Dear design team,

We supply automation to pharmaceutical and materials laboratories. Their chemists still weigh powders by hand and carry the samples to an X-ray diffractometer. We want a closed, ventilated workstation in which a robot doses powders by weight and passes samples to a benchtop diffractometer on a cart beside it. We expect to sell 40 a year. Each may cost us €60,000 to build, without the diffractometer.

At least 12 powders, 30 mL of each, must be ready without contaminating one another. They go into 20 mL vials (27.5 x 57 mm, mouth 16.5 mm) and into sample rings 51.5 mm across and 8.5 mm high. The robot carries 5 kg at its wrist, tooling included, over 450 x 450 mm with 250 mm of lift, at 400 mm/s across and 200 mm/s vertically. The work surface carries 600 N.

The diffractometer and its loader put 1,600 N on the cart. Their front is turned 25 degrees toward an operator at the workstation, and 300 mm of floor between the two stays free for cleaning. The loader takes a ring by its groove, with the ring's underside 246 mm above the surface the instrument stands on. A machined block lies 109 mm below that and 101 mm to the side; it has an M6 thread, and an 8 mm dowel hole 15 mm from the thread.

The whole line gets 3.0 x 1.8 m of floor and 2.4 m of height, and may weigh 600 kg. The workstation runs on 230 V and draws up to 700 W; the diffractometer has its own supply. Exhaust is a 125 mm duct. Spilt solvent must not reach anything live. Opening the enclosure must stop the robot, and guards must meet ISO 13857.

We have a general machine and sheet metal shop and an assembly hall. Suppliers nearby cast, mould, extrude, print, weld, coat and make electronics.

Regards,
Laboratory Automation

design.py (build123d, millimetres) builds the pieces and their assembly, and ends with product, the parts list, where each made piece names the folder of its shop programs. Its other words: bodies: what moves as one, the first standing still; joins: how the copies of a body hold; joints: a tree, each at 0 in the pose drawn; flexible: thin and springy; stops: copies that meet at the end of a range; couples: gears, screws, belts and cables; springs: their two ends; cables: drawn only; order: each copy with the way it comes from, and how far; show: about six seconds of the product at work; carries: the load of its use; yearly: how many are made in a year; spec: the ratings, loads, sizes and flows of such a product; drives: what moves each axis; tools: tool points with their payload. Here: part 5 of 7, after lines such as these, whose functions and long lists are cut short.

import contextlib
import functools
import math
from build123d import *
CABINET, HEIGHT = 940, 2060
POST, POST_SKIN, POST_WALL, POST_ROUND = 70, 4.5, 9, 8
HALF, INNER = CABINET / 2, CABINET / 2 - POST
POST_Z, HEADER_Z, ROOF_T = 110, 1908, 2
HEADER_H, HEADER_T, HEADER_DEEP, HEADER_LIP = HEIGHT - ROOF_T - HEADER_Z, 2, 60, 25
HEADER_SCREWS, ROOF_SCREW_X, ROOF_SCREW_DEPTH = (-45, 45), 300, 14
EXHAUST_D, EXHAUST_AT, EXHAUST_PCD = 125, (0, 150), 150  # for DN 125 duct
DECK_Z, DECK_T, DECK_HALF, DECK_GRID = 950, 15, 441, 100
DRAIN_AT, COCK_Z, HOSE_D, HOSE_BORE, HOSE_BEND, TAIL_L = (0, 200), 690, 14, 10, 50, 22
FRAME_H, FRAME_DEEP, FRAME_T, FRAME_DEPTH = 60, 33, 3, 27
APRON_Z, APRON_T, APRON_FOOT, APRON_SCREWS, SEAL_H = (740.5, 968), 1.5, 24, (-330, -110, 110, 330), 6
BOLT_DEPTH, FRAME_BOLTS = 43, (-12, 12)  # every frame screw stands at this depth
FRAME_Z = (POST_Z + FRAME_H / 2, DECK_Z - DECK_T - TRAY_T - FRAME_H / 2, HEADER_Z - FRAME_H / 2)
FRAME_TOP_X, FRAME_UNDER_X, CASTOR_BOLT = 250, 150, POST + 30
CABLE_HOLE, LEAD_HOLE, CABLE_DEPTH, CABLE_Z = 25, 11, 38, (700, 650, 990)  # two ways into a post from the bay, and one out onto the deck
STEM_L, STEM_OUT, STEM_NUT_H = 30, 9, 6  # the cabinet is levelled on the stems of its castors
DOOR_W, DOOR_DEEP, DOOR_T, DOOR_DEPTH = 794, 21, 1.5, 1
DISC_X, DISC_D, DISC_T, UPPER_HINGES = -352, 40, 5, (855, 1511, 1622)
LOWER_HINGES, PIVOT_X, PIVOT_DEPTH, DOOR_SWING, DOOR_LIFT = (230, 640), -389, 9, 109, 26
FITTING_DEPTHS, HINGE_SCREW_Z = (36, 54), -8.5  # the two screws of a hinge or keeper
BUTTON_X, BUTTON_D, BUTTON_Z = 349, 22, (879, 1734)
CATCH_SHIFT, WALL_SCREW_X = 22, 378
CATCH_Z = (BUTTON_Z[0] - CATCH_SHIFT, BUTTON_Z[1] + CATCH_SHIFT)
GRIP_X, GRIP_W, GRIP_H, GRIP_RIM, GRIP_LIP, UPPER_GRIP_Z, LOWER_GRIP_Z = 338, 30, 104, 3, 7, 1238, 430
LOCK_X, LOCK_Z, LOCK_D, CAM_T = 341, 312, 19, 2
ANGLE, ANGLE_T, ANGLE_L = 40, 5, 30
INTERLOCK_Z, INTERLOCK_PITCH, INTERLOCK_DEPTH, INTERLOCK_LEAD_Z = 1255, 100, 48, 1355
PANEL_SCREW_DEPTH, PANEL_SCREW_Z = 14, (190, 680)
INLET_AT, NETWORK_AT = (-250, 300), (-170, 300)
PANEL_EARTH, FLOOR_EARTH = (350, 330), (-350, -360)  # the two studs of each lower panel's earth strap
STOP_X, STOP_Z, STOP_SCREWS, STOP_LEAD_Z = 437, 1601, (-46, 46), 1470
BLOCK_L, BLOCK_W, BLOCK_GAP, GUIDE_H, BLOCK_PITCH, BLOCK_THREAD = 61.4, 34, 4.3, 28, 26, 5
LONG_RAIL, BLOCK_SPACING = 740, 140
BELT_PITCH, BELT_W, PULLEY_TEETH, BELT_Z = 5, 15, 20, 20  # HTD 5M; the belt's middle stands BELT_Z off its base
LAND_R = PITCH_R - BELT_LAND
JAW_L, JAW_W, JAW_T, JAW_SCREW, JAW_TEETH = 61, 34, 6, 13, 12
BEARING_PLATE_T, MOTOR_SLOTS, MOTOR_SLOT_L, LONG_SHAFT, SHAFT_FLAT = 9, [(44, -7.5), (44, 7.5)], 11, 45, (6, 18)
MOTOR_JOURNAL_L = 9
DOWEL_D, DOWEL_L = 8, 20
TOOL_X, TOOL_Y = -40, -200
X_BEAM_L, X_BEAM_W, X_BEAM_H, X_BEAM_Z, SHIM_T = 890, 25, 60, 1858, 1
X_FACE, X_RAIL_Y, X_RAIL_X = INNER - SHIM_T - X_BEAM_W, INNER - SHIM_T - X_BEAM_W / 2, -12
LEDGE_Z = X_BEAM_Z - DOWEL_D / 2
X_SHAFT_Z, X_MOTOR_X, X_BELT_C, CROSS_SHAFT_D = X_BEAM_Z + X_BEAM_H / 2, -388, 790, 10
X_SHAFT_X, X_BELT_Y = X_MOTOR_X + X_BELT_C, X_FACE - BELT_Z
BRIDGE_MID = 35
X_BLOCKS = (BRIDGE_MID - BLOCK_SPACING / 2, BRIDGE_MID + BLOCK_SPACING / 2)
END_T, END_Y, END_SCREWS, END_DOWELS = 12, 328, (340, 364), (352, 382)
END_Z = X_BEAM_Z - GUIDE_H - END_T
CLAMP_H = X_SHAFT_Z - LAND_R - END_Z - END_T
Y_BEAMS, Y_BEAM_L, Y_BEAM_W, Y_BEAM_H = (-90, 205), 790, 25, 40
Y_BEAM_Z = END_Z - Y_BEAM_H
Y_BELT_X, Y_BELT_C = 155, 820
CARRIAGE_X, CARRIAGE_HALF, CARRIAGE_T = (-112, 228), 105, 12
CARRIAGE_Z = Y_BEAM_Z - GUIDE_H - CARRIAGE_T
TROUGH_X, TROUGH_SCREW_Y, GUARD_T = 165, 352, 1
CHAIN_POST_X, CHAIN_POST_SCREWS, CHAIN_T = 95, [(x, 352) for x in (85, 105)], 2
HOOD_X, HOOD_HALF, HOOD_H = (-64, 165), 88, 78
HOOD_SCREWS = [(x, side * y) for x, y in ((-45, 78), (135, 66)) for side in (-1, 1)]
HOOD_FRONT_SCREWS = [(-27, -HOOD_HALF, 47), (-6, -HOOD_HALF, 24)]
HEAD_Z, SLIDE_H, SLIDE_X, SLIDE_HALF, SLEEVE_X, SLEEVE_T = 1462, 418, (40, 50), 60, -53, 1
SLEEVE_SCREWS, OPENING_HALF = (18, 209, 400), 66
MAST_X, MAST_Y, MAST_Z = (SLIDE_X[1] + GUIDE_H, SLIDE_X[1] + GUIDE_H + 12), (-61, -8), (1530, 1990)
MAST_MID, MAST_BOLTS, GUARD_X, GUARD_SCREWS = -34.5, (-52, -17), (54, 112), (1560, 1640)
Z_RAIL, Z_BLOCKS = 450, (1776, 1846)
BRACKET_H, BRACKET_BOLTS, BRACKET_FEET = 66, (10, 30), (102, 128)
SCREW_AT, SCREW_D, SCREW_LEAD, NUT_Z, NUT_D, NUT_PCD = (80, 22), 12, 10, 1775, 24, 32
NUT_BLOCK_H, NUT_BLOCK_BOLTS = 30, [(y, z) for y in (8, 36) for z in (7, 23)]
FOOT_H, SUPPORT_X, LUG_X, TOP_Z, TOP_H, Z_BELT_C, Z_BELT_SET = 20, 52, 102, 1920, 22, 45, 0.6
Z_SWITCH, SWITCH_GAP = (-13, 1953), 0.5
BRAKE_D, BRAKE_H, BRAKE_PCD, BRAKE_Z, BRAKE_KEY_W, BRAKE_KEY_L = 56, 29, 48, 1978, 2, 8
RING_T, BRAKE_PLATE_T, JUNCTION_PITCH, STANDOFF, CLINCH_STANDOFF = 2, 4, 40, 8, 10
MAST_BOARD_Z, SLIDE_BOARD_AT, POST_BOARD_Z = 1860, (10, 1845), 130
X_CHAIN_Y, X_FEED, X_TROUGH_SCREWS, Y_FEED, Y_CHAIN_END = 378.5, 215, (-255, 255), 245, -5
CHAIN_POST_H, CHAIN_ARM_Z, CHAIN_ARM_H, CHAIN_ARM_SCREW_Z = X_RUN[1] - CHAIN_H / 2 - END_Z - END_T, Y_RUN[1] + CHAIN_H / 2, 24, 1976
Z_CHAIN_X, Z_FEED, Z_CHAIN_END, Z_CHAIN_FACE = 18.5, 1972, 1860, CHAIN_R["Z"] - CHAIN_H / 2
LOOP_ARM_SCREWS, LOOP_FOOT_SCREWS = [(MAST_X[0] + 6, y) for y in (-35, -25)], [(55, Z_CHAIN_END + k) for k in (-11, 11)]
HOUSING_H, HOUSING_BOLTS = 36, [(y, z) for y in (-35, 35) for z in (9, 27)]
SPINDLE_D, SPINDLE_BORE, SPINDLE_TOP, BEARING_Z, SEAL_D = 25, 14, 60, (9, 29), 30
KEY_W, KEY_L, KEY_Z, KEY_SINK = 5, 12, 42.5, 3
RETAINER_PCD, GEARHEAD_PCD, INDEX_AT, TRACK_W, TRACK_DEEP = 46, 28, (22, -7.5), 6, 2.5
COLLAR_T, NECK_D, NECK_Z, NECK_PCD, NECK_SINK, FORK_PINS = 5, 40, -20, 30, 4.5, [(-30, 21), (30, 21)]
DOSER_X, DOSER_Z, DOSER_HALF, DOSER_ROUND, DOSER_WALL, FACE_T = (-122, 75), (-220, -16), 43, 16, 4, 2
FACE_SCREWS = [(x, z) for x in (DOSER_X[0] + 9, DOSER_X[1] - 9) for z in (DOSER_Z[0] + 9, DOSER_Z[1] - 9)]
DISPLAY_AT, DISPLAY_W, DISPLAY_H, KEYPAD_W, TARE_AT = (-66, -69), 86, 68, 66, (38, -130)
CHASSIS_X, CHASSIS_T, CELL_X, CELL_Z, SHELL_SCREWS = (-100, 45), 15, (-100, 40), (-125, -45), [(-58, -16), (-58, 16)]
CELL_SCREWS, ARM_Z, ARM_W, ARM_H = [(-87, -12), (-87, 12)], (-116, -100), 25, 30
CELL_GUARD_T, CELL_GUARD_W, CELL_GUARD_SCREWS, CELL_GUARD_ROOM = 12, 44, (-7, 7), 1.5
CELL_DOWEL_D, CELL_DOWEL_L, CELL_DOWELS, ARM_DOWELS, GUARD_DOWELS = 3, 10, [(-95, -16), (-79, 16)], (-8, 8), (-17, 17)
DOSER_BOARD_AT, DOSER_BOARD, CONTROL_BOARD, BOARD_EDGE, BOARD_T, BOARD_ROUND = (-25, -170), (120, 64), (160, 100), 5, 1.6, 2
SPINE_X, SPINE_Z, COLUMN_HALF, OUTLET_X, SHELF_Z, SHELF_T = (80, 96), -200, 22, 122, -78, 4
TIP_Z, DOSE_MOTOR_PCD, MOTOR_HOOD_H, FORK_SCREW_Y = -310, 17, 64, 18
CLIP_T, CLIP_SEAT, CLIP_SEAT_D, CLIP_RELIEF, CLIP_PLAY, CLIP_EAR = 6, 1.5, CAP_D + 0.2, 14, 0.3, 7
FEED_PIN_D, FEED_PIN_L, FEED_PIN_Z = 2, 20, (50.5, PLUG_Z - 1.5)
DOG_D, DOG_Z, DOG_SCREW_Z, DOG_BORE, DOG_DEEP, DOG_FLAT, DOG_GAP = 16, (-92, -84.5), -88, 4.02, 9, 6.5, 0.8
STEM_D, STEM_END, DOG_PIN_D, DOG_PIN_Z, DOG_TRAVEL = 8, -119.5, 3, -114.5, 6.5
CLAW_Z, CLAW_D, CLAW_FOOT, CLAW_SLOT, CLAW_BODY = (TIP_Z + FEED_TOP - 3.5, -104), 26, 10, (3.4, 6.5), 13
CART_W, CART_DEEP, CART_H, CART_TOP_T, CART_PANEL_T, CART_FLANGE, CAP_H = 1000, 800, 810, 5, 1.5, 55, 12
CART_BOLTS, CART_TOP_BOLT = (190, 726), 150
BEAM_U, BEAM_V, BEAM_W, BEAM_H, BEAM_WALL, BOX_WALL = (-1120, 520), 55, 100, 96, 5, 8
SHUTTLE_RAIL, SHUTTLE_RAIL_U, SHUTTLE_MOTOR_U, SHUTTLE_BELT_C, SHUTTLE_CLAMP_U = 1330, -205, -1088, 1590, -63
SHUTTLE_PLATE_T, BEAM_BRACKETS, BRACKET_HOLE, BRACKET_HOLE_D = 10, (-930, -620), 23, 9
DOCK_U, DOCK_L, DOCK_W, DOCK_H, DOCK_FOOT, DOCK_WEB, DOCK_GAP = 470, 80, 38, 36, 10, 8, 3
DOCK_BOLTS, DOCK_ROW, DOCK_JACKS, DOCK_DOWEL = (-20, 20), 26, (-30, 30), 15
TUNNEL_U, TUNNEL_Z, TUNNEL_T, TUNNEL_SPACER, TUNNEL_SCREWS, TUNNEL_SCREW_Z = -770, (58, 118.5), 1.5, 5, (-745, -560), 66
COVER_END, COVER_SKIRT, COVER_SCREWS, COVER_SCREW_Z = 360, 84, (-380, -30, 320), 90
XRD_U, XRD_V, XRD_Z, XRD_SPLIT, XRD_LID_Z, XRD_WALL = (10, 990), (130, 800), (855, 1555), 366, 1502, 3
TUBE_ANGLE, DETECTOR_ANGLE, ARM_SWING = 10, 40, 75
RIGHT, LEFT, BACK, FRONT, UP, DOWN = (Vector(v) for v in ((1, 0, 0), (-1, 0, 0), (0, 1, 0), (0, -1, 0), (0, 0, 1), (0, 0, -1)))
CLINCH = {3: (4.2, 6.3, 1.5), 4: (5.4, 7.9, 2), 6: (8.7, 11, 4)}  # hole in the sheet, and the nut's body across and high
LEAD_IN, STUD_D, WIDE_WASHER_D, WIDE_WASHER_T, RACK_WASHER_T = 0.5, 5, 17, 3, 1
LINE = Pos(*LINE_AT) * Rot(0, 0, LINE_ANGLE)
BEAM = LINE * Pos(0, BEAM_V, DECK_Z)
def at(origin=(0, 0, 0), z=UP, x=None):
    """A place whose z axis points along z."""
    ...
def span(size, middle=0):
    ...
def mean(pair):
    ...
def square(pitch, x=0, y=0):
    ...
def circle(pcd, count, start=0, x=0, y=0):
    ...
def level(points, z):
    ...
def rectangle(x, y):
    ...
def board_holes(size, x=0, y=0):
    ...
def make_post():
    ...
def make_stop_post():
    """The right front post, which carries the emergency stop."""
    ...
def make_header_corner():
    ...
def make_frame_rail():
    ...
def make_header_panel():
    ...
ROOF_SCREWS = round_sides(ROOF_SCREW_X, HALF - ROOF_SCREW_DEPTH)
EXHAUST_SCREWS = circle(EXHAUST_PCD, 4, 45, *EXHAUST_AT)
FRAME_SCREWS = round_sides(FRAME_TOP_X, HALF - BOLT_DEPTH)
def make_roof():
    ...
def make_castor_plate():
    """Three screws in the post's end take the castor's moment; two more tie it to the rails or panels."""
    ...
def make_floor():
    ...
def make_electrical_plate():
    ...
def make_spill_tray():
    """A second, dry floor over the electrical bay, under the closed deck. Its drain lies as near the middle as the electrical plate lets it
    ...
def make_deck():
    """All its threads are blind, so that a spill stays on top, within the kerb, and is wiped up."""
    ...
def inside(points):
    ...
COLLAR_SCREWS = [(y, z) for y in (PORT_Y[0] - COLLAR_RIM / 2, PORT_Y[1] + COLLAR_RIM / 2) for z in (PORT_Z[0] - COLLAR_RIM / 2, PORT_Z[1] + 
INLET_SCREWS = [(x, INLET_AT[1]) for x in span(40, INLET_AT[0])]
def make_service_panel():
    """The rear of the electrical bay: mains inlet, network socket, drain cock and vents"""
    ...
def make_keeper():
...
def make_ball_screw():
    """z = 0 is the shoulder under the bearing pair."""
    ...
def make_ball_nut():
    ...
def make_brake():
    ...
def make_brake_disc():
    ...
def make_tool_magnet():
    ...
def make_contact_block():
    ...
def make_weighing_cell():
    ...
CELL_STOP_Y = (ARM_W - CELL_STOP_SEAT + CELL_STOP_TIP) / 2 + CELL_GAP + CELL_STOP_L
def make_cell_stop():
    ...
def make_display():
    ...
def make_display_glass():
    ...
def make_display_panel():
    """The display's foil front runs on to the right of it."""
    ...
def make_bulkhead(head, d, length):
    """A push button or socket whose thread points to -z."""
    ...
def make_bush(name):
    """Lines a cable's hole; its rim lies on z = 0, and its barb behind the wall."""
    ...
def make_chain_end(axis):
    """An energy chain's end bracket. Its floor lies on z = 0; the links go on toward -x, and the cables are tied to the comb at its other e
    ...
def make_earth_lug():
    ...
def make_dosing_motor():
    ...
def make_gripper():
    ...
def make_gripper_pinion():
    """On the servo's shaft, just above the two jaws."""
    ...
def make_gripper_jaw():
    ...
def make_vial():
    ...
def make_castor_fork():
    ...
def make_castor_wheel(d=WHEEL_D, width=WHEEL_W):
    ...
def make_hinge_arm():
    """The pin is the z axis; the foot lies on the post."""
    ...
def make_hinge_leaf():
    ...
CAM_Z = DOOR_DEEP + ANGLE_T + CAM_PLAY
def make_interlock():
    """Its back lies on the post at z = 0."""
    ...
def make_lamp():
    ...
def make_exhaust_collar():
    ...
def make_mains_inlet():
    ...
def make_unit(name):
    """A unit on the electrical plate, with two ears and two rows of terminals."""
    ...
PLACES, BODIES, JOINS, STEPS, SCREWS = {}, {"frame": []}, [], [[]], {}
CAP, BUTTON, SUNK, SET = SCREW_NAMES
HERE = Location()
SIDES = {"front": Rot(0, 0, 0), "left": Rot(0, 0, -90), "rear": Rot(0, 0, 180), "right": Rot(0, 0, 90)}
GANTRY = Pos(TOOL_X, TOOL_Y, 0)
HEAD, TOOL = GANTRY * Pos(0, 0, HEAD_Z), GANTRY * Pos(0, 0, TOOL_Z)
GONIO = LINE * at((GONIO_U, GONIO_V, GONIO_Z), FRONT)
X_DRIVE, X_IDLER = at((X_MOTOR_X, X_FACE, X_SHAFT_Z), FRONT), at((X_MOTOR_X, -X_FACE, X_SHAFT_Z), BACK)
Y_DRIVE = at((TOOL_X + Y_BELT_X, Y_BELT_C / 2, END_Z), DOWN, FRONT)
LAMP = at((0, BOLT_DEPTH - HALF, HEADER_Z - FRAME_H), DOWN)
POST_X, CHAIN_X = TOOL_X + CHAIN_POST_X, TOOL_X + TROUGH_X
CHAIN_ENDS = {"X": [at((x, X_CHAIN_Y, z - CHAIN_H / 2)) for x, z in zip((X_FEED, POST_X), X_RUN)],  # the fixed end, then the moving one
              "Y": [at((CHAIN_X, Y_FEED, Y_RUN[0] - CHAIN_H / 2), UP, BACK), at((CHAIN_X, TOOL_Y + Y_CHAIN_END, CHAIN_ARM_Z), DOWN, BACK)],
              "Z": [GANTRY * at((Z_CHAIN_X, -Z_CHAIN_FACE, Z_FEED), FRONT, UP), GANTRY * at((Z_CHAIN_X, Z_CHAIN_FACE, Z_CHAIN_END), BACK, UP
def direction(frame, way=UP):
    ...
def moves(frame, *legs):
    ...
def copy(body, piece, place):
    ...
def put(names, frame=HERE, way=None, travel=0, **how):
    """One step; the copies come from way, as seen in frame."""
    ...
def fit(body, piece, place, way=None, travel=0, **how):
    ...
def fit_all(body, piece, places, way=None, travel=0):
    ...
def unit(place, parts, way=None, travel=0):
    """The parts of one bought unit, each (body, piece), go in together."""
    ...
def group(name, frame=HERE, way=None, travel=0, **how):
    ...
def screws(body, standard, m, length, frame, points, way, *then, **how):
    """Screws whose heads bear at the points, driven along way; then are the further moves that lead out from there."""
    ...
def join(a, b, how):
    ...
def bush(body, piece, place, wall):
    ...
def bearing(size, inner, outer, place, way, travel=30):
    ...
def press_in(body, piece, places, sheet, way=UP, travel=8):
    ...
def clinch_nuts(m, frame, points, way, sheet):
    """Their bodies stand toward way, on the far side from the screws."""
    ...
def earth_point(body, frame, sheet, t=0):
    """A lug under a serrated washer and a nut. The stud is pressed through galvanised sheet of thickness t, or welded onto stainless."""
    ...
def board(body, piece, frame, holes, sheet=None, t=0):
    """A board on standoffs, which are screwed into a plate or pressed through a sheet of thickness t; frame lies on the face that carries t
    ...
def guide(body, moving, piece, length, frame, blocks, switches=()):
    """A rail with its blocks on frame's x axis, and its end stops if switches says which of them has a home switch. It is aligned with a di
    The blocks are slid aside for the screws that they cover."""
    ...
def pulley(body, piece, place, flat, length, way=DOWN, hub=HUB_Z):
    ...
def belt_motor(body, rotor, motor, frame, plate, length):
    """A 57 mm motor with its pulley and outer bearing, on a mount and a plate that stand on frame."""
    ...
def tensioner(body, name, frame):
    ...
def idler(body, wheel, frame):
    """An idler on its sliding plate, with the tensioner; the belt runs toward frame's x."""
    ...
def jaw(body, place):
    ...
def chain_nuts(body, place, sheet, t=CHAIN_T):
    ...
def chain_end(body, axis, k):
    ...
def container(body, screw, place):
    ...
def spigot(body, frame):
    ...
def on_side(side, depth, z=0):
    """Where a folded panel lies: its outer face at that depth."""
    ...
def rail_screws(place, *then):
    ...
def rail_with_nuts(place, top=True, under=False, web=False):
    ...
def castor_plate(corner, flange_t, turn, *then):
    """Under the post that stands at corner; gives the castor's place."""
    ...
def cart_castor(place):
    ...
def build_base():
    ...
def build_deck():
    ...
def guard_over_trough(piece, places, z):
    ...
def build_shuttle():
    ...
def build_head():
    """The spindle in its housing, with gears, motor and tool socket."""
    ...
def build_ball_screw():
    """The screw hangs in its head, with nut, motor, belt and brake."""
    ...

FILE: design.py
def build_carriage():
    plate, back = CARRIAGE_Z + CARRIAGE_T, lambda z, x: [(x, y, z) for y in MAST_BOLTS]
    fit("carriage", "Carriage plate", GANTRY * Pos(0, 0, CARRIAGE_Z))
    fit("carriage", "Mast bracket", GANTRY * Pos(0, 0, plate), UP, 20)
    screws("carriage", CAP, 6, 25, GANTRY, [(x, MAST_MID, CARRIAGE_Z) for x in BRACKET_FEET], UP)
    with group("mast", HERE, UP, 300):
        fit("carriage", "Mast", GANTRY * Pos(0, 0, MAST_Z[0]))
        guide("carriage", "slide", "Z rail", Z_RAIL, GANTRY * at((MAST_X[0], MAST_MID, mean(MAST_Z)), LEFT, UP), [z - mean(MAST_Z) for z in Z_BLOCKS])
    screws("carriage", CAP, 5, 40, GANTRY, [p for z in MAST_BOLT_Z[1:3] for p in back(z, MAST_X[1] + 30)], LEFT)
    jaw("carriage", GANTRY * at((Y_BELT_X - LAND_R, MAST_MID, END_Z - BELT_Z), RIGHT))
    with group("ball screw", HERE, UP, 460):
        build_ball_screw()
    with group("screw foot", HERE, DOWN, 30):
        foot = fit("carriage", "Screw foot", GANTRY * Pos(0, 0, MAST_Z[0]))
        join(bearing("608", "Z screw", "carriage", GANTRY * Pos(*SCREW_AT, BALL_SCREW_Z[0] - 7), UP)[0], "Ball screw-1", "press")
        join(fit("carriage", "Screw buffer", GANTRY * Pos(*SCREW_AT, MAST_Z[0] + FOOT_H), UP, 15), foot, "glue")
    screws("carriage", CAP, 5, 20, GANTRY, back(MAST_BOLT_Z[0], LUG_X) + back(MAST_BOLT_Z[3], LUG_X), LEFT)
    fit("carriage", "Proximity switch", GANTRY * at((SLIDE_X[1] + SWITCH_GAP, *Z_SWITCH), LEFT), DOWN, 45)
    fit("carriage", "Switch nut", GANTRY * at((MAST_X[0], *Z_SWITCH), LEFT), UP, 35)
    board("carriage", "Junction board", GANTRY * at((MAST_X[1], MAST_MID, MAST_BOARD_Z), RIGHT, FRONT), JUNCTION_HOLES)
    with group("slide", HERE, DOWN, 460):
        build_head()
        fit("slide", "Slide plate", HEAD, RIGHT, 30)
        screws("slide", SUNK, 5, 20, HEAD, [(SLIDE_X[1], y, z) for y, z in HOUSING_BOLTS], LEFT)
        board("slide", "Junction board", GANTRY * at((SLIDE_X[0], *SLIDE_BOARD_AT), LEFT), JUNCTION_HOLES)
        with group("loop foot", HERE, LEFT, 20):
            chain_nuts("slide", CHAIN_ENDS["Z"][1], fit("slide", "Loop foot", GANTRY * at((0, Z_CHAIN_FACE - CHAIN_T, Z_CHAIN_END), BACK)))
        screws("slide", BUTTON, 3, 8, GANTRY, [(SLIDE_X[0] - CHAIN_T, y, z) for y, z in LOOP_FOOT_SCREWS], RIGHT)
        chain_end("slide", "Z", 1)
    screws("slide", CAP, 4, 14, HEAD, [(SLIDE_X[0], y, z) for y, z in Z_BLOCK_SCREWS], RIGHT)
    screws("slide", CAP, 5, 20, GANTRY, [(SLIDE_X[0], y, NUT_Z + z) for y, z in NUT_BLOCK_BOLTS], RIGHT)
    fit("slide", "Sleeve", HEAD * at((SLEEVE_X, 0, 0), RIGHT), BACK, 560)
    for way in (FRONT, BACK):
        screws("slide", BUTTON, 3, 8, HEAD, [(mean(SLIDE_X), -way.Y * (SLIDE_HALF + SLEEVE_T), z) for z in SLEEVE_SCREWS], way)
    with group("loop arm", HERE, UP, 50):
        chain_nuts("carriage", CHAIN_ENDS["Z"][0], fit("carriage", "Loop arm", GANTRY * at((0, 0, MAST_Z[1] + CHAIN_T), DOWN)))
        chain_end("carriage", "Z", 0)
    screws("carriage", BUTTON, 4, 10, GANTRY, level(LOOP_ARM_SCREWS, MAST_Z[1] + CHAIN_T), DOWN)
    with group("chain arm", HERE, RIGHT, 80):
        chain_nuts("carriage", CHAIN_ENDS["Y"][1], fit("carriage", "Chain arm", GANTRY * Pos(0, 0, CHAIN_ARM_Z)))
        chain_end("carriage", "Y", 1)
    screws("carriage", BUTTON, 4, 10, GANTRY, back(CHAIN_ARM_SCREW_Z, MAST_X[1] + CHAIN_T), LEFT)
    fit("carriage", "Mast guard", GANTRY * at((GUARD_X[1], 0, MAST_Z[0]), LEFT, FRONT), DOWN, 70)
    screws("carriage", BUTTON, 3, 8, GANTRY, [(mean(MAST_X), MAST_Y[0] - GUARD_T, z) for z in GUARD_SCREWS], BACK)
    fit("carriage", "Carriage hood", hood := GANTRY * Pos(0, 0, CARRIAGE_Z - HOOD_H), DOWN, 320)
    tapping("carriage", hood, HOOD_FRONT_SCREWS, BACK)
    screws("carriage", CAP, 4, 16, GANTRY, level(HOOD_SCREWS, CARRIAGE_Z - 6), UP)


def tapping(body, frame, points, way):
    fit_all(body, "Tapping screw", [frame * at(p, -way) for p in points], UP, 15)

def cell_dowels(points, way, piece):
    """A pressed dowel and a diamond pin; half of each stands out of the piece, toward way.
    The diamond pin is turned until its lands lie across the line between the two, and retaining compound keeps it so."""
    dowel, diamond = (TOOL * at(p, way, Vector(points[1]) - Vector(points[0])) * Pos(0, 0, -CELL_DOWEL_L / 2) for p in points)
    press_in("tool", "Cell dowel", [dowel], piece)
    join(fit("tool", "Cell diamond pin", diamond, UP, 8), piece, "glue")


def build_doser():
    outlet, front, rear = TOOL * Pos(OUTLET_X, 0), TOOL * at((0, -DOSER_HALF, 0), FRONT), TOOL * at((0, DOSER_HALF + FACE_T, 0), FRONT)
    fit("tool", "Doser shell", TOOL)
    with group("weighing frame", HERE, FRONT, 80):
        chassis = fit("tool", "Doser chassis", TOOL)
        cell_dowels(level(CELL_DOWELS, CELL_Z[1]), DOWN, chassis)
        cell_dowels([(CHASSIS_X[1], y, GUARD_SCREW_Z) for y in GUARD_DOWELS], RIGHT, chassis)
        fit("tool", "Cell guard", TOOL, RIGHT, 20)
        screws("tool", CAP, 5, 16, TOOL, [(CHASSIS_X[1] + CELL_GUARD_T - 5, y, GUARD_SCREW_Z) for y in CELL_GUARD_SCREWS], LEFT)
        fit("tool", "Weighing cell", TOOL, DOWN, 20)
        screws("tool", CAP, 5, 25, TOOL, level(CELL_SCREWS, NECK_Z - 8), DOWN)
    screws("tool", SUNK, 4, 16, TOOL, level(SHELL_SCREWS, DOSER_Z[1]), DOWN)
    join(spigot("tool", TOOL), "Tool magnet-1", "magnet")  # it holds without current; the coil lets go once the tool hangs in its fork
    with group("weighing arm", HERE, RIGHT, 50):
        cell_dowels(ARM_DOWEL_PLACES, LEFT, fit("tool", "Weighing arm", TOOL))
    with group("drive column", HERE, RIGHT, 30):
        fit("tool", "Drive column", TOOL)
        unit(outlet * at((0, 0, SHELF_Z), DOWN), [("tool", "Dosing motor"), ("feed", "Dosing motor shaft")], DOWN, 25)
        screws("tool", CAP, 2, 8, TOOL, level(DOSE_MOTOR_SCREWS, SHELF_Z - SHELF_T), UP)
        fit("tool", "Motor hood", TOOL * Pos(0, 0, SHELF_Z), UP, 70)
        tapping("tool", TOOL, level(MOTOR_HOOD_SCREWS, SHELF_Z - SHELF_T), UP)
        fit("tool", "Proximity switch", outlet * at((-DOG_D / 2 - DOG_GAP, 0, DOG_SCREW_Z), RIGHT), DOWN, 45)
        fit("tool", "Switch nut", TOOL * at((SPINE_X[0], 0, DOG_SCREW_Z), LEFT), UP, 15)
    screws("tool", CAP, 5, 60, TOOL, [(SPINE_X[1] - 6, 0, z) for z in ARM_Z], LEFT)
    for side in (-1, 1):
        fit("tool", "Cell stop", TOOL * at(cell_stop(side, CELL_STOP_Y), BACK * side), UP, 40)
        fit("tool", "Nut M5", TOOL * at(cell_stop(side, CELL_GUARD_W / 2), BACK * side), UP, 25)
    with group("drive dog", HERE, DOWN, 20):
        fit("feed", "Drive dog", outlet)
        fit("feed", "Claw spring", outlet * Pos(0, 0, CLAW_Z[1]), DOWN, 35)
        claw = fit("claw", "Drive claw", outlet, DOWN, 25)
        join(fit("claw", "Claw pin", outlet * at((-6, 0, DOG_PIN_Z), RIGHT), UP, 20), claw, "press")
    screws("feed", SET, 3, 6, outlet, [(7.5, 0, DOG_SCREW_Z)], LEFT)
    fit("tool", "Cap spring", TOOL * at((SPINE_X[1], 0, LEAF_Z), RIGHT), FRONT, 20)
    clip = fit("tool", "Container clip", outlet * Pos(0, 0, CLIP_Z), RIGHT, 20)
    screws("tool", CAP, 3, 16, TOOL, [(SPINE_X[1] + CLIP_EAR, y, CLIP_Z + CLIP_T / 2) for y in span(2 * FORK_SCREW_Y)], LEFT)
    with group("doser front", HERE, FRONT, 30):
        plate = fit("tool", "Doser front", front)
        join(unit(front * Pos(*DISPLAY_AT, FACE_T), [("tool", "Display"), ("tool", "Display glass"), ("tool", "Display panel")], UP, 20)[0], plate, "glue")
        fit("tool", "Tare button", front * Pos(*TARE_AT, FACE_T), UP, 20)
        fit("tool", "Tare button nut", front * Pos(*TARE_AT, -2), DOWN, 15)
    tapping("tool", front, level(FACE_SCREWS, FACE_T), DOWN)
    with group("doser back", HERE, BACK, 30):
        plate = fit("tool", "Doser back", rear)
        board("tool", "Doser board", rear * Pos(*DOSER_BOARD_AT, FACE_T), board_holes(DOSER_BOARD), plate, FACE_T)
    tapping("tool", rear, level(FACE_SCREWS, 0), UP)
    with group("container in use", **moves(HERE, UP * (CLIP_SEAT + 0.7), RIGHT * 45)):
        join(container("tool", "feed", outlet * Pos(0, 0, TIP_Z))[1], clip, "rests")


def build_bridge():
    along = Pos(TOOL_X, 0)
    for k, x in enumerate(Y_BEAMS):
        rail = along * at((x, 0, Y_BEAM_Z), DOWN, BACK)
        with group(f"bridge beam {k + 1}", HERE, DOWN if k else None, 50):
            beam = fit("bridge", "Bridge beam", along * Pos(x, 0, Y_BEAM_Z))
            press_in("bridge", "Frame dowel", [along * Pos(x, side * y, END_Z - DOWEL_L / 2) for side in (-1, 1) for y in END_DOWELS], beam, UP, DOWEL_L)
            guide("bridge", "carriage", "Long rail", LONG_RAIL, rail, span(BLOCK_SPACING, TOOL_Y), (False, not k))
    fit("bridge", "Bridge end", along * Pos(0, X_RAIL_Y, END_Z + END_T / 2), UP, 20)
    fit("bridge", "Bridge end", along * at((0, -X_RAIL_Y, END_Z + END_T / 2), DOWN), DOWN, 20)
    screws("bridge", BUTTON, 6, 25, along, [(x, side * y, END_Z + END_T) for x in Y_BEAMS for y in END_SCREWS for side in (-1, 1)], DOWN)
    for side in (1, -1):
        post = along * Pos(BRIDGE_MID, side * X_BELT_Y, END_Z + END_T)
        fit("bridge", "Belt post", post, UP, 20)
        screws("bridge", CAP, 5, 20, post, [(x, 0, -END_T) for x in span(2 * JAW_SCREW)], UP)
        jaw("bridge", post * Pos(0, 0, CLAMP_H))
    belt_motor("bridge", "Y motor", "Y motor", Y_DRIVE, "Bearing plate", 60)
    idler("bridge", "Y idler", Y_DRIVE * Pos(Y_BELT_C, 0) * Rot(0, 0, 180))
    with group("carriage", HERE, DOWN, 330):
        build_carriage()
    screws("carriage", CAP, 4, 16, GANTRY, level([p for x, y in Y_BLOCKS for p in square(BLOCK_PITCH, x, y)], CARRIAGE_Z), UP)
    fit("bridge", "Y belt", Y_DRIVE * Pos(0, 0, BELT_Z), in_place="wound")
    with group("chain trough", **moves(HERE, UP * 10, RIGHT * 100)):
        chain_nuts("bridge", CHAIN_ENDS["Y"][0], fit("bridge", "Chain trough", along * Pos(TROUGH_X, 0, END_Z + END_T)), GUARD_T)
        chain_end("bridge", "Y", 0)
    screws("bridge", BUTTON, 4, 10, along, [(TROUGH_X, y, END_Z + END_T + GUARD_T) for y in span(2 * TROUGH_SCREW_Y)], DOWN)


def build_gantry():
    with group("bridge"):
        build_bridge()
    shaft = lambda side, y: at((X_SHAFT_X, side * y, X_SHAFT_Z), FRONT * side, UP)
    for side, piece in ((1, "Rear beam"), (-1, "Front beam")):
        rail = at((X_RAIL_X, side * X_RAIL_Y, X_BEAM_Z), DOWN)
        with group(piece.lower(), HERE, BACK * side, 90):
            fit("frame", piece, Pos(0, side * X_FACE, X_BEAM_Z))
            guide("frame", "bridge", "Long rail", LONG_RAIL, rail, [TOOL_X + x - X_RAIL_X for x in X_BLOCKS], (False, side > 0))
            join(bearing("6000", "cross shaft", "frame", shaft(side, X_FACE + 8), UP)[0], "Cross shaft-1", "press")
        screws("bridge", CAP, 4, 16, Pos(TOOL_X, side * X_RAIL_Y), level([p for x in X_BLOCKS for p in square(BLOCK_PITCH, x)], END_Z), UP)
        if side > 0:
            with group("cross shaft", HERE, FRONT, 20):
                fit("cross shaft", "Cross shaft", at((X_SHAFT_X, 0, X_SHAFT_Z), UP, BACK))
                for end in (1, -1):
                    pulley("cross shaft", "Shaft pulley", shaft(end, X_BELT_Y), CROSS_SHAFT_D / 2 - FLAT_DEEP, 6)
                    fit("cross shaft", "Shaft spacer", shaft(end, X_FACE), DOWN, 25)
    belt_motor("frame", "X motor", "X motor", X_DRIVE, "Motor plate", 50)
    screws("frame", CAP, 5, 20, X_DRIVE, level(MOTOR_SLOTS, BEARING_PLATE_T), DOWN)
    tensioner("frame", "X motor", X_DRIVE)
    idler("frame", "X idler", X_IDLER)
    for frame in (X_DRIVE, X_IDLER):
        fit("frame", "X belt", frame * Pos(0, 0, BELT_Z), in_place="wound")
    post = at((POST_X, END_Y, END_Z + END_T), BACK, LEFT)
    with group("chain post", HERE, FRONT, 80):
        sheet = fit("bridge", "Chain post", post)
        chain_nuts("bridge", CHAIN_ENDS["X"][1], sheet)
        board("bridge", "Junction board", post * at((0, POST_BOARD_Z, CHAIN_T), UP, BACK), JUNCTION_HOLES, sheet, CHAIN_T)
    screws("bridge", BUTTON, 4, 10, Pos(TOOL_X, 0), level(CHAIN_POST_SCREWS, END_Z + END_T + CHAIN_T), DOWN, UP * 200)
    fit("frame", "Beam trough", bed := at((0, X_CHAIN_Y, X_BEAM_Z + X_BEAM_H), UP, FRONT), **moves(HERE, UP * 5, BACK * 80))
    screws("frame", BUTTON, 4, 8, bed, [(0, y, GUARD_T) for y in X_TROUGH_SCREWS], DOWN)
    chain_end("frame", "X", 0)
    chain_end("bridge", "X", 1)
    with group("dosing tool", HERE, DOWN, 40):
        build_doser()


def build_top():
    ledges = [(x * (HALF - BOLT_DEPTH), y) for x, y in ((-1, -1), (-1, 1), (1, 1), (1, -1))]
    for (x, side), post in zip(ledges, ("Post-1", "Post-2", "Post-3", "Stop post-1")):
        join(fit("frame", "Frame dowel", at((x, side * (INNER + POST_WALL), LEDGE_Z), FRONT * side), UP, 30), post, "press")
    with group("gantry", HERE, UP, 800):
        build_gantry()
    fit_all("frame", "Beam shim", [at((x, side * INNER + (side < 0) * SHIM_T, X_BEAM_Z), FRONT) for x, side in ledges], BACK, 70)
    for side in (1, -1):
        screws("frame", CAP, 6, 25, HERE, [(x, side * (X_FACE + 8), FRAME_Z[2] + k) for x in span(CABINET - 2 * BOLT_DEPTH) for k in FRAME_BOLTS], BACK * side, FRONT * side * 30, UP * 200)
    front, rear = (side * at((0, 2 * BOLT_DEPTH - FRAME_DEPTH - HALF, FRAME_Z[2]), FRONT) for side in (SIDES["front"], SIDES["rear"]))  # these two rails open outward
    with group("rear top rail", rear, UP, 70):
        rail_with_nuts(rear)
    with group("front rail with lamp", HERE, FRONT, 70):
        rail_with_nuts(front, under=True)
        fit("frame", "Lamp", LAMP, UP, 20)
        screws("frame", CAP, 6, 12, LAMP, [(x, 0, 5) for x in span(2 * FRAME_UNDER_X)], DOWN)
    rail_screws(front)
    rail_screws(rear)
    with group("header", HERE, UP, 160):
        corners = put([copy("frame", "Header corner", side * Pos(-HALF, -HALF, HEADER_Z)) for side in SIDES.values()])
        for k, side in enumerate(SIDES.values()):
            with group(f"header panel {k + 1}", place := on_side(side, 0, HEADER_Z + HEADER_H / 2), DOWN, 70):
                panel = fit("frame", "Header panel", place)
                clinch_nuts(4, place, [(x, HEADER_H / 2 - HEADER_T, ROOF_SCREW_DEPTH) for x in span(2 * ROOF_SCREW_X)], FRONT, panel)
            for way, corner in ((LEFT, corners[k - 1]), (RIGHT, corners[k])):
                screws("frame", CAP, 6, 12, place, [way * (INNER - HEADER_T) + Vector(0, y, BOLT_DEPTH) for y in HEADER_SCREWS], way, UP * 40, BACK * 200)
                bush("frame", "Header bush", place * at(way * (INNER - HEADER_T) + UP * CABLE_DEPTH, -way), corner)
    screws("frame", BUTTON, 6, 10, HERE, [(x, y, HEADER_Z + HEADER_T) for x, y in FRAME_SCREWS if abs(y) > INNER], DOWN)
    with group("roof", HERE, UP, 20):
        roof = fit("frame", "Roof", place := Pos(0, 0, HEIGHT - ROOF_T))
        clinch_nuts(4, place, EXHAUST_SCREWS, DOWN, roof)
    screws("frame", BUTTON, 4, 6, HERE, level(ROOF_SCREWS, HEIGHT), DOWN)
    fit("frame", "Exhaust collar", Pos(*EXHAUST_AT, HEIGHT), UP, 20)
    screws("frame", BUTTON, 4, 6, HERE, level(EXHAUST_SCREWS, HEIGHT + 1), DOWN)


def hinge_places(side, heights):
    return [side * Pos(PIVOT_X, PIVOT_DEPTH - HALF, z) for z in heights]


def fittings(side, hinges, catches, piece="Keeper"):
    """Hinge arms on the left post and keepers on the right one."""
    fit_all("frame", "Hinge arm", hinge_places(side, hinges), FRONT, 80)
    screws("frame", CAP, 5, 16, side, [(7 - INNER, depth - HALF, z + HINGE_SCREW_Z) for z in hinges for depth in FITTING_DEPTHS], LEFT, RIGHT * 20, FRONT * 100)
    fit_all("frame", piece, [side * at((INNER, DOOR_DEPTH + DOOR_DEEP - HALF, z), UP, BACK) for z in catches], LEFT, 80)
    screws("frame", SUNK, 5, 12, side, [(INNER - ANGLE_T, depth - HALF, z) for z in catches for depth in FITTING_DEPTHS], RIGHT, LEFT * 40, FRONT * 100)


def upper_fittings(side, body):
    fit_all(body, "Hinge leaf", hinge_places(side, UPPER_HINGES), UP, 20)
    switch = side * at((INNER, INTERLOCK_DEPTH - HALF, INTERLOCK_Z), LEFT, FRONT)
    fit("frame", "Interlock", switch, RIGHT, 80)
    screws("frame", CAP, 5, 25, switch, [(0, y, 16) for y in span(INTERLOCK_PITCH)], DOWN, UP * 30, RIGHT * 100)


def upper_door(name, body):
    leaf, ported = on_side(SIDES[name], DOOR_DEPTH), name == "right"
    with group(name + " upper door", **moves(HERE, RIGHT * 25, direction(LINE, RIGHT * 1100)) if ported else moves(leaf, DOWN * 40)):
        door = fit(body, "Port panel" if ported else "Upper door", leaf)
        if ported:
            clinch_nuts(3, leaf, level(inside(COLLAR_SCREWS), DOOR_T), UP, door)
        else:
            join(fit(body, "Round grip", leaf * Pos(-GRIP_X, UPPER_GRIP_Z), DOWN, 25), door, "snap")
        join(fit(body, "Port pane" if ported else "Pane", leaf * Pos(0, 0, DOOR_T), UP, 30), door, "glue")
        join(fit(body, "Interlock tag", leaf * Pos(-INNER + 26, INTERLOCK_Z, DOOR_T), UP, 30), door, "glue")
        fit_all(body, "Wall block" if ported else "Magnetic catch", [leaf * Pos(-BUTTON_X, z, DOOR_T) for z in CATCH_Z], UP, 30)
        fit_all(body, "Catch button", [leaf * at((-BUTTON_X, z, 0), DOWN) for z in BUTTON_Z], UP, 10)
        screws(body, SUNK, 6, 16, leaf, [(-BUTTON_X, z, -DISC_T) for z in BUTTON_Z], UP)
    fit_all(body, "Hinge disc", [leaf * at((-DISC_X, z, 0), DOWN) for z in UPPER_HINGES], UP, 10)
    screws(body, SUNK, 6, 16, leaf, [(-DISC_X, z, -DISC_T) for z in UPPER_HINGES], UP)
    if ported:
        screws(body, BUTTON, 6, 30, leaf, [(-WALL_SCREW_X, z, 0) for z in CATCH_Z], UP)


def earth_panel(body, leaf, panel):
    earth_point(body, leaf * at((*PANEL_EARTH, DOOR_T), UP, LEFT), panel)


def lower_door(name):
    """It is hung on its pins from above; the apron then keeps it there."""
    side, body, lock = SIDES[name], f"{name} lower door", f"{name} lock"
    leaf = on_side(side, DOOR_DEPTH)
    barrel = leaf * Pos(-LOCK_X, LOCK_Z)
    with group(body, **moves(side, UP * DOOR_LIFT, FRONT * 80)):
        door = fit(body, "Lower door", leaf)
        JOINS.extend([hinge, door, "weld"] for hinge in fit_all(body, "Hinge leaf", hinge_places(side, LOWER_HINGES), BACK, 40))
        earth_panel(body, leaf, door)
        join(fit(body, "Grip", leaf * Pos(-GRIP_X, LOWER_GRIP_Z), DOWN, 25), door, "snap")
        unit(barrel, [(body, "Lock barrel"), (lock, "Lock plug")], DOWN, 35)
        fit(body, "Lock nut", barrel * Pos(0, 0, DOOR_T), UP, 35)
        fit(lock, "Lock cam", barrel * at((0, 0, CAM_Z + CAM_T), DOWN, LEFT), DOWN, 10)
        screws(lock, BUTTON, 5, 8, barrel, [(0, 0, CAM_Z + CAM_T)], DOWN)


def fixed_side(side):
    for way in (LEFT, RIGHT):
        screws("frame", BUTTON, 5, 10, side, [way * (INNER - DOOR_T) + Vector(0, PANEL_SCREW_DEPTH - HALF, z) for z in PANEL_SCREW_Z], way, BACK * 100)


STOP_BOX = at((STOP_X, -HALF, STOP_Z), FRONT)
SERVICE = on_side(SIDES["rear"], DOOR_DEPTH)
LOWER_PANELS = ("rear", "right", "left", "front")  # in the order of fitting; the last two are doors
UPPER_BODIES = {"right": "frame", "rear": "rear upper door", "left": "left upper door", "front": "front upper door"}  # the right leaf is screwed shut


COCK = SERVICE * at((DRAIN_AT[0], COCK_Z, 0), DOWN, LEFT)


def build_bay():
    """The electrical bay is shut on all sides before anything goes over the deck."""
    for name, side in SIDES.items():
        fittings(side, UPPER_HINGES, CATCH_Z, "Wall keeper" if name == "right" else "Keeper")
    for name in LOWER_PANELS[2:]:
        fittings(SIDES[name], LOWER_HINGES, [LOCK_Z])
    with group("service panel", SERVICE, DOWN, 50):
        earth_panel("frame", SERVICE, fit("frame", "Service panel", SERVICE))
        fit("frame", "Mains inlet", SERVICE * Pos(*INLET_AT), DOWN, 35)
        screws("frame", BUTTON, 3, 8, SERVICE, level(INLET_SCREWS, -3), UP)
        fit_all("frame", "Nut M3", [SERVICE * Pos(*p, DOOR_T) for p in INLET_SCREWS], UP, 35)
        fit("frame", "Network socket", SERVICE * at(NETWORK_AT, DOWN), UP, 25)
        fit("frame", "Network socket nut", SERVICE * Pos(*NETWORK_AT, DOOR_T), UP, 25)
        cock = unit(COCK, [("frame", "Drain cock"), ("drain cock", "Drain lever")], UP, 40)[0]
        fit("frame", "Drain cock nut", COCK * at((0, 0, -DOOR_T), DOWN), UP, 40)
    fixed_side(SIDES["rear"])
    hose = fit("frame", "Drain hose", Pos(DRAIN_AT[0], 0), in_place="threaded")
    for place, tail in ((at((*DRAIN_AT, HOSE_TOP - 4), DOWN), "Drain nipple-1"), (at((DRAIN_AT[0], HOSE_END - 4, COCK_Z), FRONT), cock)):
        join(fit("frame", "Hose clip", place, in_place="opened"), hose, "clamp")
        join(hose, tail, "press")
    with group("side panel", leaf := on_side(SIDES["right"], DOOR_DEPTH), DOWN, 40):
        earth_panel("frame", leaf, fit("frame", "Side panel", leaf))
    fixed_side(SIDES["right"])
    for name in LOWER_PANELS[2:]:
        lower_door(name)
    for name, side in SIDES.items():
        fit("frame", "Port apron" if name == "right" else "Apron", place := side * at((0, FRAME_DEPTH - HALF, 0), FRONT), UP, 40)
        screws("frame", BUTTON, 4, 8, place, [(x, FRAME_Z[1], APRON_T) for x in APRON_SCREWS], DOWN)
    join(fit("frame", "Deck seal", Pos(0, 0, DECK_Z), in_place="poured"), "Deck-1", "glue")


def build_walls():
    for name, body in UPPER_BODIES.items():
        upper_fittings(SIDES[name], body)
    for name, body in UPPER_BODIES.items():
        upper_door(name, body)
    collar = at((HALF - DOOR_DEPTH, 0, 0), RIGHT)
    put([copy("frame", "Wall collar", collar)], LINE, RIGHT, 1100)
    screws("frame", BUTTON, 3, 6, collar, level(COLLAR_SCREWS, DOOR_T), DOWN)
    guard_over_trough("Shuttle cover", COVER_SCREWS, COVER_SCREW_Z)
    put([copy("frame", "Stop box", STOP_BOX), copy("frame", "Stop button", STOP_BOX * Pos(0, 22, 40)), copy("frame", "Stop gland", STOP_BOX * at((0, -56, 22), FRONT))], STOP_BOX, UP, 20)
    screws("frame", CAP, 4, 12, STOP_BOX, [(0, y, 6) for y in STOP_SCREWS], DOWN)


CART_CORNERS = [LINE * Pos(u, v) * Rot(0, 0, 90 * k) for k, (u, v) in enumerate(rectangle((0, CART_W), (0, CART_DEEP)))]


def build_cart():
    bracket = fit("frame", "Dock bracket", dock := BEAM * Pos(DOCK_U, -BEAM_W / 2), FRONT, 20)
    screws("frame", CAP, 6, 16, dock, [(u, -DOCK_WEB, BRACKET_HOLE) for u in DOCK_BOLTS], BACK)
    with group("cart with instrument", LINE, RIGHT, 250):
        posts = put([copy("frame", "Cart post", corner * Pos(0, 0, POST_Z)) for corner in CART_CORNERS])
        for corner, (piece, side) in zip(CART_CORNERS, 2 * [("Cart front", CART_W), ("Cart side", CART_DEEP)]):
            fit("frame", piece, place := corner * at((side / 2, DOOR_DEPTH, 0), BACK, LEFT), DOWN, 70)
            for way in (LEFT, RIGHT):
                screws("frame", BUTTON, 6, 10, place, [way * (side / 2 - POST - CART_PANEL_T) + Vector(0, z, BOLT_DEPTH - DOOR_DEPTH) for z in CART_BOLTS], way, UP * 60, BACK * CART_H)
        for corner, post, turn in zip(CART_CORNERS, posts, (205, 245, 205, 245)):
            cart_castor(castor_plate(corner, CART_PANEL_T, turn, (RIGHT + BACK) * 60, UP * CART_H))
            join(fit("frame", "Cart cap", corner * Pos(0, 0, CART_H - CAP_H), UP, 25), post, "glue")
        top = fit("frame", "Cart top", LINE * Pos(0, 0, CART_H - CART_TOP_T), UP, 20)
        for corner in CART_CORNERS:
            under = level([(CART_TOP_BOLT, BOLT_DEPTH), (BOLT_DEPTH, CART_TOP_BOLT)], CART_H - CART_TOP_T - CART_PANEL_T)
            screws("frame", BUTTON, 4, 6, corner, under, UP, (RIGHT + BACK) * 60, DOWN * CART_H)
        parts = [copy("frame", piece, LINE) for piece in ("Instrument housing", "Instrument panel", "Instrument door", "Instrument window", "Instrument handle", "Instrument hatch", "Instrument chamber",
                                                          "Loader", "Loader deck", "Loader fork", "Loader display")]
        parts += [copy("frame", piece, GONIO) for piece in ("Goniometer", "Sample stage", "Scatter screen")]
        parts += [copy("tube arm", "Tube arm", GONIO * Rot(0, 0, -TUBE_ANGLE)), copy("detector arm", "Detector arm", GONIO * Rot(0, 0, DETECTOR_ANGLE))]
        feet = [copy("frame", "Instrument foot", LINE * Pos(u, v, CART_H)) for u in (XRD_U[0] + 100, XRD_U[1] - 100) for v in (XRD_V[0] + 50, XRD_V[1] - 70)]
        put(parts + feet, HERE, UP, 60)
        JOINS.extend([foot, top, "rests"] for foot in feet)
    join(fit("frame", "Frame dowel", dock * at((DOCK_DOWEL, -DOCK_ROW, DOCK_FOOT), DOWN), DOWN, DOWEL_L + 5), bracket, "press")
    screws("frame", SET, 6, 20, dock, [(u, -DOCK_ROW, 20 - DOCK_GAP) for u in DOCK_JACKS], DOWN)
    screws("frame", CAP, 6, 25, dock, [(0, -DOCK_ROW, DOCK_FOOT)], DOWN)
    fit_all("frame", "Nut M6", [dock * Pos(u, -DOCK_ROW, DOCK_FOOT) for u in DOCK_JACKS], UP, 15)
    join(fit("frame", "Beam seal", Pos(0, 0, DECK_Z), in_place="poured"), "Shuttle beam-1", "glue")  # the washers of the beam's brackets are bedded in sealant too


for stage in (build_base, build_deck, build_bay, build_shuttle, build_top, build_walls, build_cart):
    stage()


def copies(piece, shape):
    return [place * shape for place in PLACES[piece]]


if __name__ == "__main__":
    assembly = Compound(children=[
        *copies("Post", make_post()),  # Post
        *copies("Stop post", make_stop_post()),  # Stop post
        *copies("Post bush", make_bush("Post bush")),  # Post bush
        *copies("Lead bush", make_bush("Lead bush")),  # Lead bush
        *copies("Frame rail", make_frame_rail()),  # Frame rail
        *copies("Clinch nut M6", make_clinch_nut(6)),  # Clinch nut M6
        *copies("Castor plate", make_castor_plate()),  # Castor plate
        *copies("Cabinet castor", make_castor_fork()),  # Cabinet castor
        *copies("Cabinet wheel", make_castor_wheel()),  # Cabinet wheel
        *copies("Castor nut", make_nut(18, 12, STEM_NUT_H)),  # Castor nut
        *copies("Floor", make_floor()),  # Floor
        *copies("Clinch stud", make_clinch_stud()),  # Clinch stud
        *copies("Earth lug", make_earth_lug()),  # Earth lug
        *copies("Toothed washer", make_ring(10, 5.3, 0.6)),  # Toothed washer
        *copies("Nut M5", make_nut(8, 5, 4.7)),  # Nut M5
        *copies("Electrical plate", make_electrical_plate()),  # Electrical plate
        *copies("Port bush", make_bush("Port bush")),  # Port bush
        *copies("Clinch nut M4", make_clinch_nut(4)),  # Clinch nut M4
        *copies("Axis drive", make_unit("Axis drive")),  # Axis drive
        *copies("Network switch", make_unit("Network switch")),  # Network switch
        *copies("Safety relay", make_unit("Safety relay")),  # Safety relay
        *copies("Contactor", make_unit("Contactor")),  # Contactor
        *copies("Breaker", make_unit("Breaker")),  # Breaker
        *copies("Mains filter", make_unit("Mains filter")),  # Mains filter
        *copies("Motor supply", make_unit("Motor supply")),  # Motor supply
        *copies("Logic supply", make_unit("Logic supply")),  # Logic supply
        *copies("Clinch standoff", make_ring(CLINCH[3][0], 3, CLINCH_STANDOFF)),  # Clinch standoff
        *copies("Control board", make_control_board()),  # Control board
        *copies("Spill tray", make_spill_tray()),  # Spill tray
        *copies("Corner weld", make_corner_weld()),  # Corner weld

        *copies("Drain nipple", make_drain_nipple()),  # Drain nipple
        *copies("Deck", make_deck()),  # Deck
        *copies("Frame dowel", make_pin(DOWEL_D, DOWEL_L, 0.8)),  # Frame dowel
        *copies("Rack post", make_rack_post()),  # Rack post
        *copies("Stand foot", make_stand_foot()),  # Stand foot
        *copies("Tool stand", make_tool_stand()),  # Tool stand
        *copies("Container rack", make_container_rack()),  # Container rack
        *copies("Rack washer", make_ring(15, 5.3, RACK_WASHER_T)),  # Rack washer
        *copies("Rack screw", make_screw(BUTTON, 5, 12)),  # Rack screw
        *copies("Vial rack", make_vial_rack()),  # Vial rack
        *copies("Wide washer", make_ring(WIDE_WASHER_D, 6.4, WIDE_WASHER_T)),  # Wide washer
        *copies("Ring tray", make_ring_tray()),  # Ring tray
        *copies("Tool fork", make_tool_fork()),  # Tool fork
        *copies("Fork pin", make_pin(5, 8, 0.5)),  # Fork pin
        *copies("Waste bin", make_waste_bin()),  # Waste bin
        *copies("Container", make_container()),  # Container
        *copies("Container cap", make_container_cap()),  # Container cap
        *copies("Feed screw", make_feed_screw()),  # Feed screw
        *copies("Feed scraper", make_feed_scraper()),  # Feed scraper
        *copies("Feed pin", make_pin(FEED_PIN_D, FEED_PIN_L, 0.2)),  # Feed pin
        *copies("Vial", make_vial()),  # Vial
        *copies("Sample ring", make_sample_ring()),  # Sample ring
        *copies("Sample press", make_sample_press()),  # Sample press
        *copies("Gripper adapter", make_gripper_adapter()),  # Gripper adapter
        *copies("Spigot", make_spigot()),  # Spigot
        *copies("Contact pad", make_ring(13.9, 5, 4)),  # Contact pad
        *copies("Gripper", make_gripper()),  # Gripper
        *copies("Gripper pinion", make_gripper_pinion()),  # Gripper pinion
        *copies("Gripper jaw", make_gripper_jaw()),  # Gripper jaw
        *copies("Finger", make_finger()),  # Finger
        *copies("Shuttle beam", make_shuttle_beam()),  # Shuttle beam
        *copies("Beam dam", make_beam_dam()),  # Beam dam
        *copies("Shuttle rail", make_rail(SHUTTLE_RAIL)),  # Shuttle rail
        *copies("Shuttle block", make_guide_block()),  # Shuttle block
        *copies("Home magnet", make_pin(6, 3, 0.15)),  # Home magnet
        *copies("End stop", make_end_stop()),  # End stop
        *copies("Buffer", make_buffer()),  # Buffer
        *copies("Home switch", make_barrel_switch()),  # Home switch
        *copies("Switch nut", make_nut(8, 5, 2.5)),  # Switch nut
        *copies("Shuttle motor mount", make_shuttle_motor_mount()),  # Shuttle motor mount
        *copies("Shuttle motor", make_small_motor(48)),  # Shuttle motor
        *copies("Shuttle motor shaft", make_motor_shaft(5, LONG_SHAFT, flat=SHAFT_FLAT, journal=MOTOR_JOURNAL_L)),  # Shuttle motor shaft
        *copies("Shuttle pulley", make_pulley(5)),  # Shuttle pulley
        *copies("Bearing 625 inner ring", make_bearing_ring("625", outer=False)),  # Bearing 625 inner ring
        *copies("Bearing 625 outer ring", make_bearing_ring("625", outer=True)),  # Bearing 625 outer ring
        *copies("Shuttle bearing plate", make_shuttle_bearing_plate()),  # Shuttle bearing plate
        *copies("Idler plate", make_idler_plate()),  # Idler plate
        *copies("Idler axle", make_idler_axle()),  # Idler axle
        *copies("Idler", make_idler()),  # Idler
        *copies("Bearing 608 inner ring", make_bearing_ring("608", outer=False)),  # Bearing 608 inner ring
        *copies("Bearing 608 outer ring", make_bearing_ring("608", outer=True)),  # Bearing 608 outer ring
        *copies("Washer M5", make_ring(10, 5.3, 1)),  # Washer M5
        *copies("Tensioner", make_tensioner()),  # Tensioner
        *copies("Shuttle carriage", make_shuttle_carriage()),  # Shuttle carriage
        *copies("Belt jaw", make_belt_jaw()),  # Belt jaw
        *copies("Shuttle belt", make_belt(SHUTTLE_BELT_C)),  # Shuttle belt
        *copies("Nest", make_nest()),  # Nest
        *copies("Shuttle tunnel", make_shuttle_tunnel()),  # Shuttle tunnel
        *copies("Shuttle cover", make_shuttle_cover()),  # Shuttle cover
        *copies("Tunnel spacer", make_ring(8, 4.3, TUNNEL_SPACER)),  # Tunnel spacer
        *copies("Beam bracket", make_beam_bracket()),  # Beam bracket
        *copies("Dock bracket", make_dock_bracket()),  # Dock bracket
        *copies("Nut M6", make_nut(10, 6, 5.2)),  # Nut M6
        *copies("Bridge beam", make_bridge_beam()),  # Bridge beam
        *copies("Long rail", make_rail(LONG_RAIL)),  # Long rail
        *copies("Long block", make_guide_block()),  # Long block
        *copies("Bridge end", make_bridge_end()),  # Bridge end
        *copies("Belt post", make_belt_post()),  # Belt post
        *copies("Bearing plate", make_bearing_plate()),  # Bearing plate
        *copies("Motor mount", make_motor_mount()),  # Motor mount
        *copies("Y motor", make_large_motor(76)),  # Y motor
        *copies("Y motor shaft", make_motor_shaft(8, LONG_SHAFT, flat=SHAFT_FLAT, journal=MOTOR_JOURNAL_L)),  # Y motor shaft
        *copies("Motor pulley", make_pulley(8)),  # Motor pulley
        *copies("Carriage plate", make_carriage_plate()),  # Carriage plate
        *copies("Mast bracket", make_mast_bracket()),  # Mast bracket
        *copies("Mast", make_mast()),  # Mast
        *copies("Z rail", make_rail(Z_RAIL)),  # Z rail
        *copies("Z block", make_guide_block()),  # Z block
        *copies("Screw head", make_screw_head()),  # Screw head
        *copies("Bearing 6000 inner ring", make_bearing_ring("6000", outer=False)),  # Bearing 6000 inner ring
        *copies("Bearing 6000 outer ring", make_bearing_ring("6000", outer=True)),  # Bearing 6000 outer ring
        *copies("Screw buffer", make_ring(30, 14, 10)),  # Screw buffer
        *copies("Ball screw", make_ball_screw()),  # Ball screw
        *copies("Ball nut", make_ball_nut()),  # Ball nut
        *copies("Nut block", make_nut_block()),  # Nut block
        *copies("Screw nut", make_ring_nut(18, 10, 5)),  # Screw nut
        *copies("Screw retainer", make_screw_retainer()),  # Screw retainer
        *copies("Z motor", make_small_motor(60)),  # Z motor
        *copies("Z motor shaft", make_motor_shaft(5, 24)),  # Z motor shaft
        *copies("Washer M3", make_ring(7, 3.2, 0.5)),  # Washer M3
        *copies("Z motor pulley", make_pulley(5, **Z_BELT)),  # Z motor pulley
        *copies("Z screw pulley", make_pulley(8, **Z_BELT)),  # Z screw pulley
        *copies("Z belt", make_belt(Z_BELT_C, back=0.85, **Z_BELT)),  # Z belt
        *copies("Pillar", make_pillar()),  # Pillar
        *copies("Brake plate", make_brake_plate()),  # Brake plate
        *copies("Brake key", make_key(BRAKE_KEY_L, BRAKE_KEY_W)),  # Brake key
        *copies("Brake", make_brake()),  # Brake
        *copies("Brake disc", make_brake_disc()),  # Brake disc
        *copies("Screw foot", make_screw_foot()),  # Screw foot
        *copies("Proximity switch", make_barrel_switch()),  # Proximity switch
        *copies("Standoff", make_standoff()),  # Standoff
        *copies("Junction board", make_junction_board()),  # Junction board
        *copies("Spindle housing", make_spindle_housing()),  # Spindle housing
        *copies("Lip seal", make_ring(40, SEAL_D, 7)),  # Lip seal
        *copies("Bearing 6805 inner ring", make_bearing_ring("6805", outer=False)),  # Bearing 6805 inner ring
        *copies("Bearing 6805 outer ring", make_bearing_ring("6805", outer=True)),  # Bearing 6805 outer ring
        *copies("Bearing spacer", make_bearing_spacer()),  # Bearing spacer
        *copies("Spindle sleeve", make_spindle_sleeve()),  # Spindle sleeve
        *copies("Spindle", make_spindle()),  # Spindle
        *copies("Key", make_key(KEY_L, KEY_W)),  # Key
        *copies("Spindle retainer", make_spindle_retainer()),  # Spindle retainer
        *copies("Spindle gear", make_spindle_gear()),  # Spindle gear
        *copies("Spindle nut", make_ring_nut(38, SPINDLE_D, 7)),  # Spindle nut
        *copies("Drive plate", make_drive_plate()),  # Drive plate
        *copies("Rotary motor", make_small_motor(75, 8, circle(GEARHEAD_PCD, 4))),  # Rotary motor
        *copies("Rotary motor shaft", make_motor_shaft(8, 30)),  # Rotary motor shaft
        *copies("Pinion", make_pinion()),  # Pinion
        *copies("Drive plate bush", make_bush("Drive plate bush")),  # Drive plate bush
        *copies("Contact block", make_contact_block()),  # Contact block
        *copies("Tool socket", make_tool_socket()),  # Tool socket
        *copies("Tool magnet", make_tool_magnet()),  # Tool magnet
        *copies("Dowel", make_pin(5, 16, 0.5)),  # Dowel
        *copies("Slide plate", make_slide_plate()),  # Slide plate
        *copies("Sleeve", make_sleeve()),  # Sleeve
        *copies("Loop arm", make_loop_arm()),  # Loop arm
        *copies("Loop foot", make_loop_foot()),  # Loop foot
        *copies("Z chain end", make_chain_end("Z")),  # Z chain end
        *copies("Y chain end", make_chain_end("Y")),  # Y chain end
        *copies("X chain end", make_chain_end("X")),  # X chain end
        *copies("Chain arm", make_chain_arm()),  # Chain arm
        *copies("Mast guard", make_mast_guard()),  # Mast guard
        *copies("Carriage hood", make_carriage_hood()),  # Carriage hood
        *copies("Y belt", make_belt(Y_BELT_C)),  # Y belt
        *copies("Chain trough", make_chain_trough()),  # Chain trough
        *copies("Beam trough", make_beam_trough()),  # Beam trough
        *copies("Rear beam", make_rear_beam()),  # Rear beam
        *copies("Cross shaft", make_cross_shaft()),  # Cross shaft
        *copies("Shaft pulley", make_pulley(CROSS_SHAFT_D)),  # Shaft pulley
        *copies("Shaft spacer", make_shaft_spacer()),  # Shaft spacer
        *copies("Front beam", make_front_beam()),  # Front beam
        *copies("Motor plate", make_motor_plate()),  # Motor plate
        *copies("X motor", make_large_motor(112)),  # X motor
        *copies("X motor shaft", make_motor_shaft(8, LONG_SHAFT, flat=SHAFT_FLAT, journal=MOTOR_JOURNAL_L)),  # X motor shaft
        *copies("X belt", make_belt(X_BELT_C)),  # X belt
        *copies("Chain post", make_chain_post()),  # Chain post
        *copies("Doser shell", make_doser_shell()),  # Doser shell
        *copies("Doser chassis", make_doser_chassis()),  # Doser chassis
        *copies("Cell guard", make_cell_guard()),  # Cell guard
        *copies("Cell dowel", make_pin(CELL_DOWEL_D, CELL_DOWEL_L, 0.3)),  # Cell dowel
        *copies("Cell diamond pin", make_diamond_pin()),  # Cell diamond pin
        *copies("Cell stop", make_cell_stop()),  # Cell stop
        *copies("Weighing cell", make_weighing_cell()),  # Weighing cell
        *copies("Weighing arm", make_weighing_arm()),  # Weighing arm
        *copies("Drive column", make_drive_column()),  # Drive column
        *copies("Dosing motor", make_dosing_motor()),  # Dosing motor
        *copies("Dosing motor shaft", make_motor_shaft(4, 15, 8)),  # Dosing motor shaft
        *copies("Motor hood", make_motor_hood()),  # Motor hood
        *copies("Tapping screw", make_tapping_screw()),  # Tapping screw
        *copies("Drive dog", make_drive_dog()),  # Drive dog
        *copies("Claw spring", make_claw_spring()),  # Claw spring
        *copies("Drive claw", make_drive_claw()),  # Drive claw
        *copies("Claw pin", make_pin(DOG_PIN_D, 12, 0.3)),  # Claw pin
        *copies("Container clip", make_container_clip()),  # Container clip
        *copies("Cap spring", make_cap_spring()),  # Cap spring
        *copies("Doser front", make_doser_front()),  # Doser front
        *copies("Display", make_display()),  # Display
        *copies("Display glass", make_display_glass()),  # Display glass
        *copies("Display panel", make_display_panel()),  # Display panel
        *copies("Tare button", make_bulkhead(9, 7, 12)),  # Tare button
        *copies("Tare button nut", make_nut(10, 7, 2)),  # Tare button nut
        *copies("Doser back", make_doser_back()),  # Doser back
        *copies("Doser board", make_doser_board()),  # Doser board
        *copies("Beam shim", make_beam_shim()),  # Beam shim
        *copies("Lamp", make_lamp()),  # Lamp
        *copies("Header corner", make_header_corner()),  # Header corner
        *copies("Header panel", make_header_panel()),  # Header panel
        *copies("Header bush", make_bush("Header bush")),  # Header bush
        *copies("Roof", make_roof()),  # Roof
        *copies("Exhaust collar", make_exhaust_collar()),  # Exhaust collar
        *copies("Hinge arm", make_hinge_arm()),  # Hinge arm
        *copies("Keeper", make_keeper()),  # Keeper
        *copies("Wall keeper", make_wall_keeper()),  # Wall keeper
        *copies("Wall block", make_wall_block()),  # Wall block
        *copies("Hinge leaf", make_hinge_leaf()),  # Hinge leaf
        *copies("Interlock", make_interlock()),  # Interlock
        *copies("Service panel", make_service_panel()),  # Service panel
        *copies("Weld stud", make_weld_stud()),  # Weld stud
        *copies("Mains inlet", make_mains_inlet()),  # Mains inlet
        *copies("Nut M3", make_nut(5.5, 3, 2.4)),  # Nut M3
        *copies("Network socket", make_bulkhead(22, 16, 18)),  # Network socket
        *copies("Network socket nut", make_nut(20, 16, 3)),  # Network socket nut
        *copies("Drain cock", make_drain_cock()),  # Drain cock
        *copies("Drain lever", make_drain_lever()),  # Drain lever
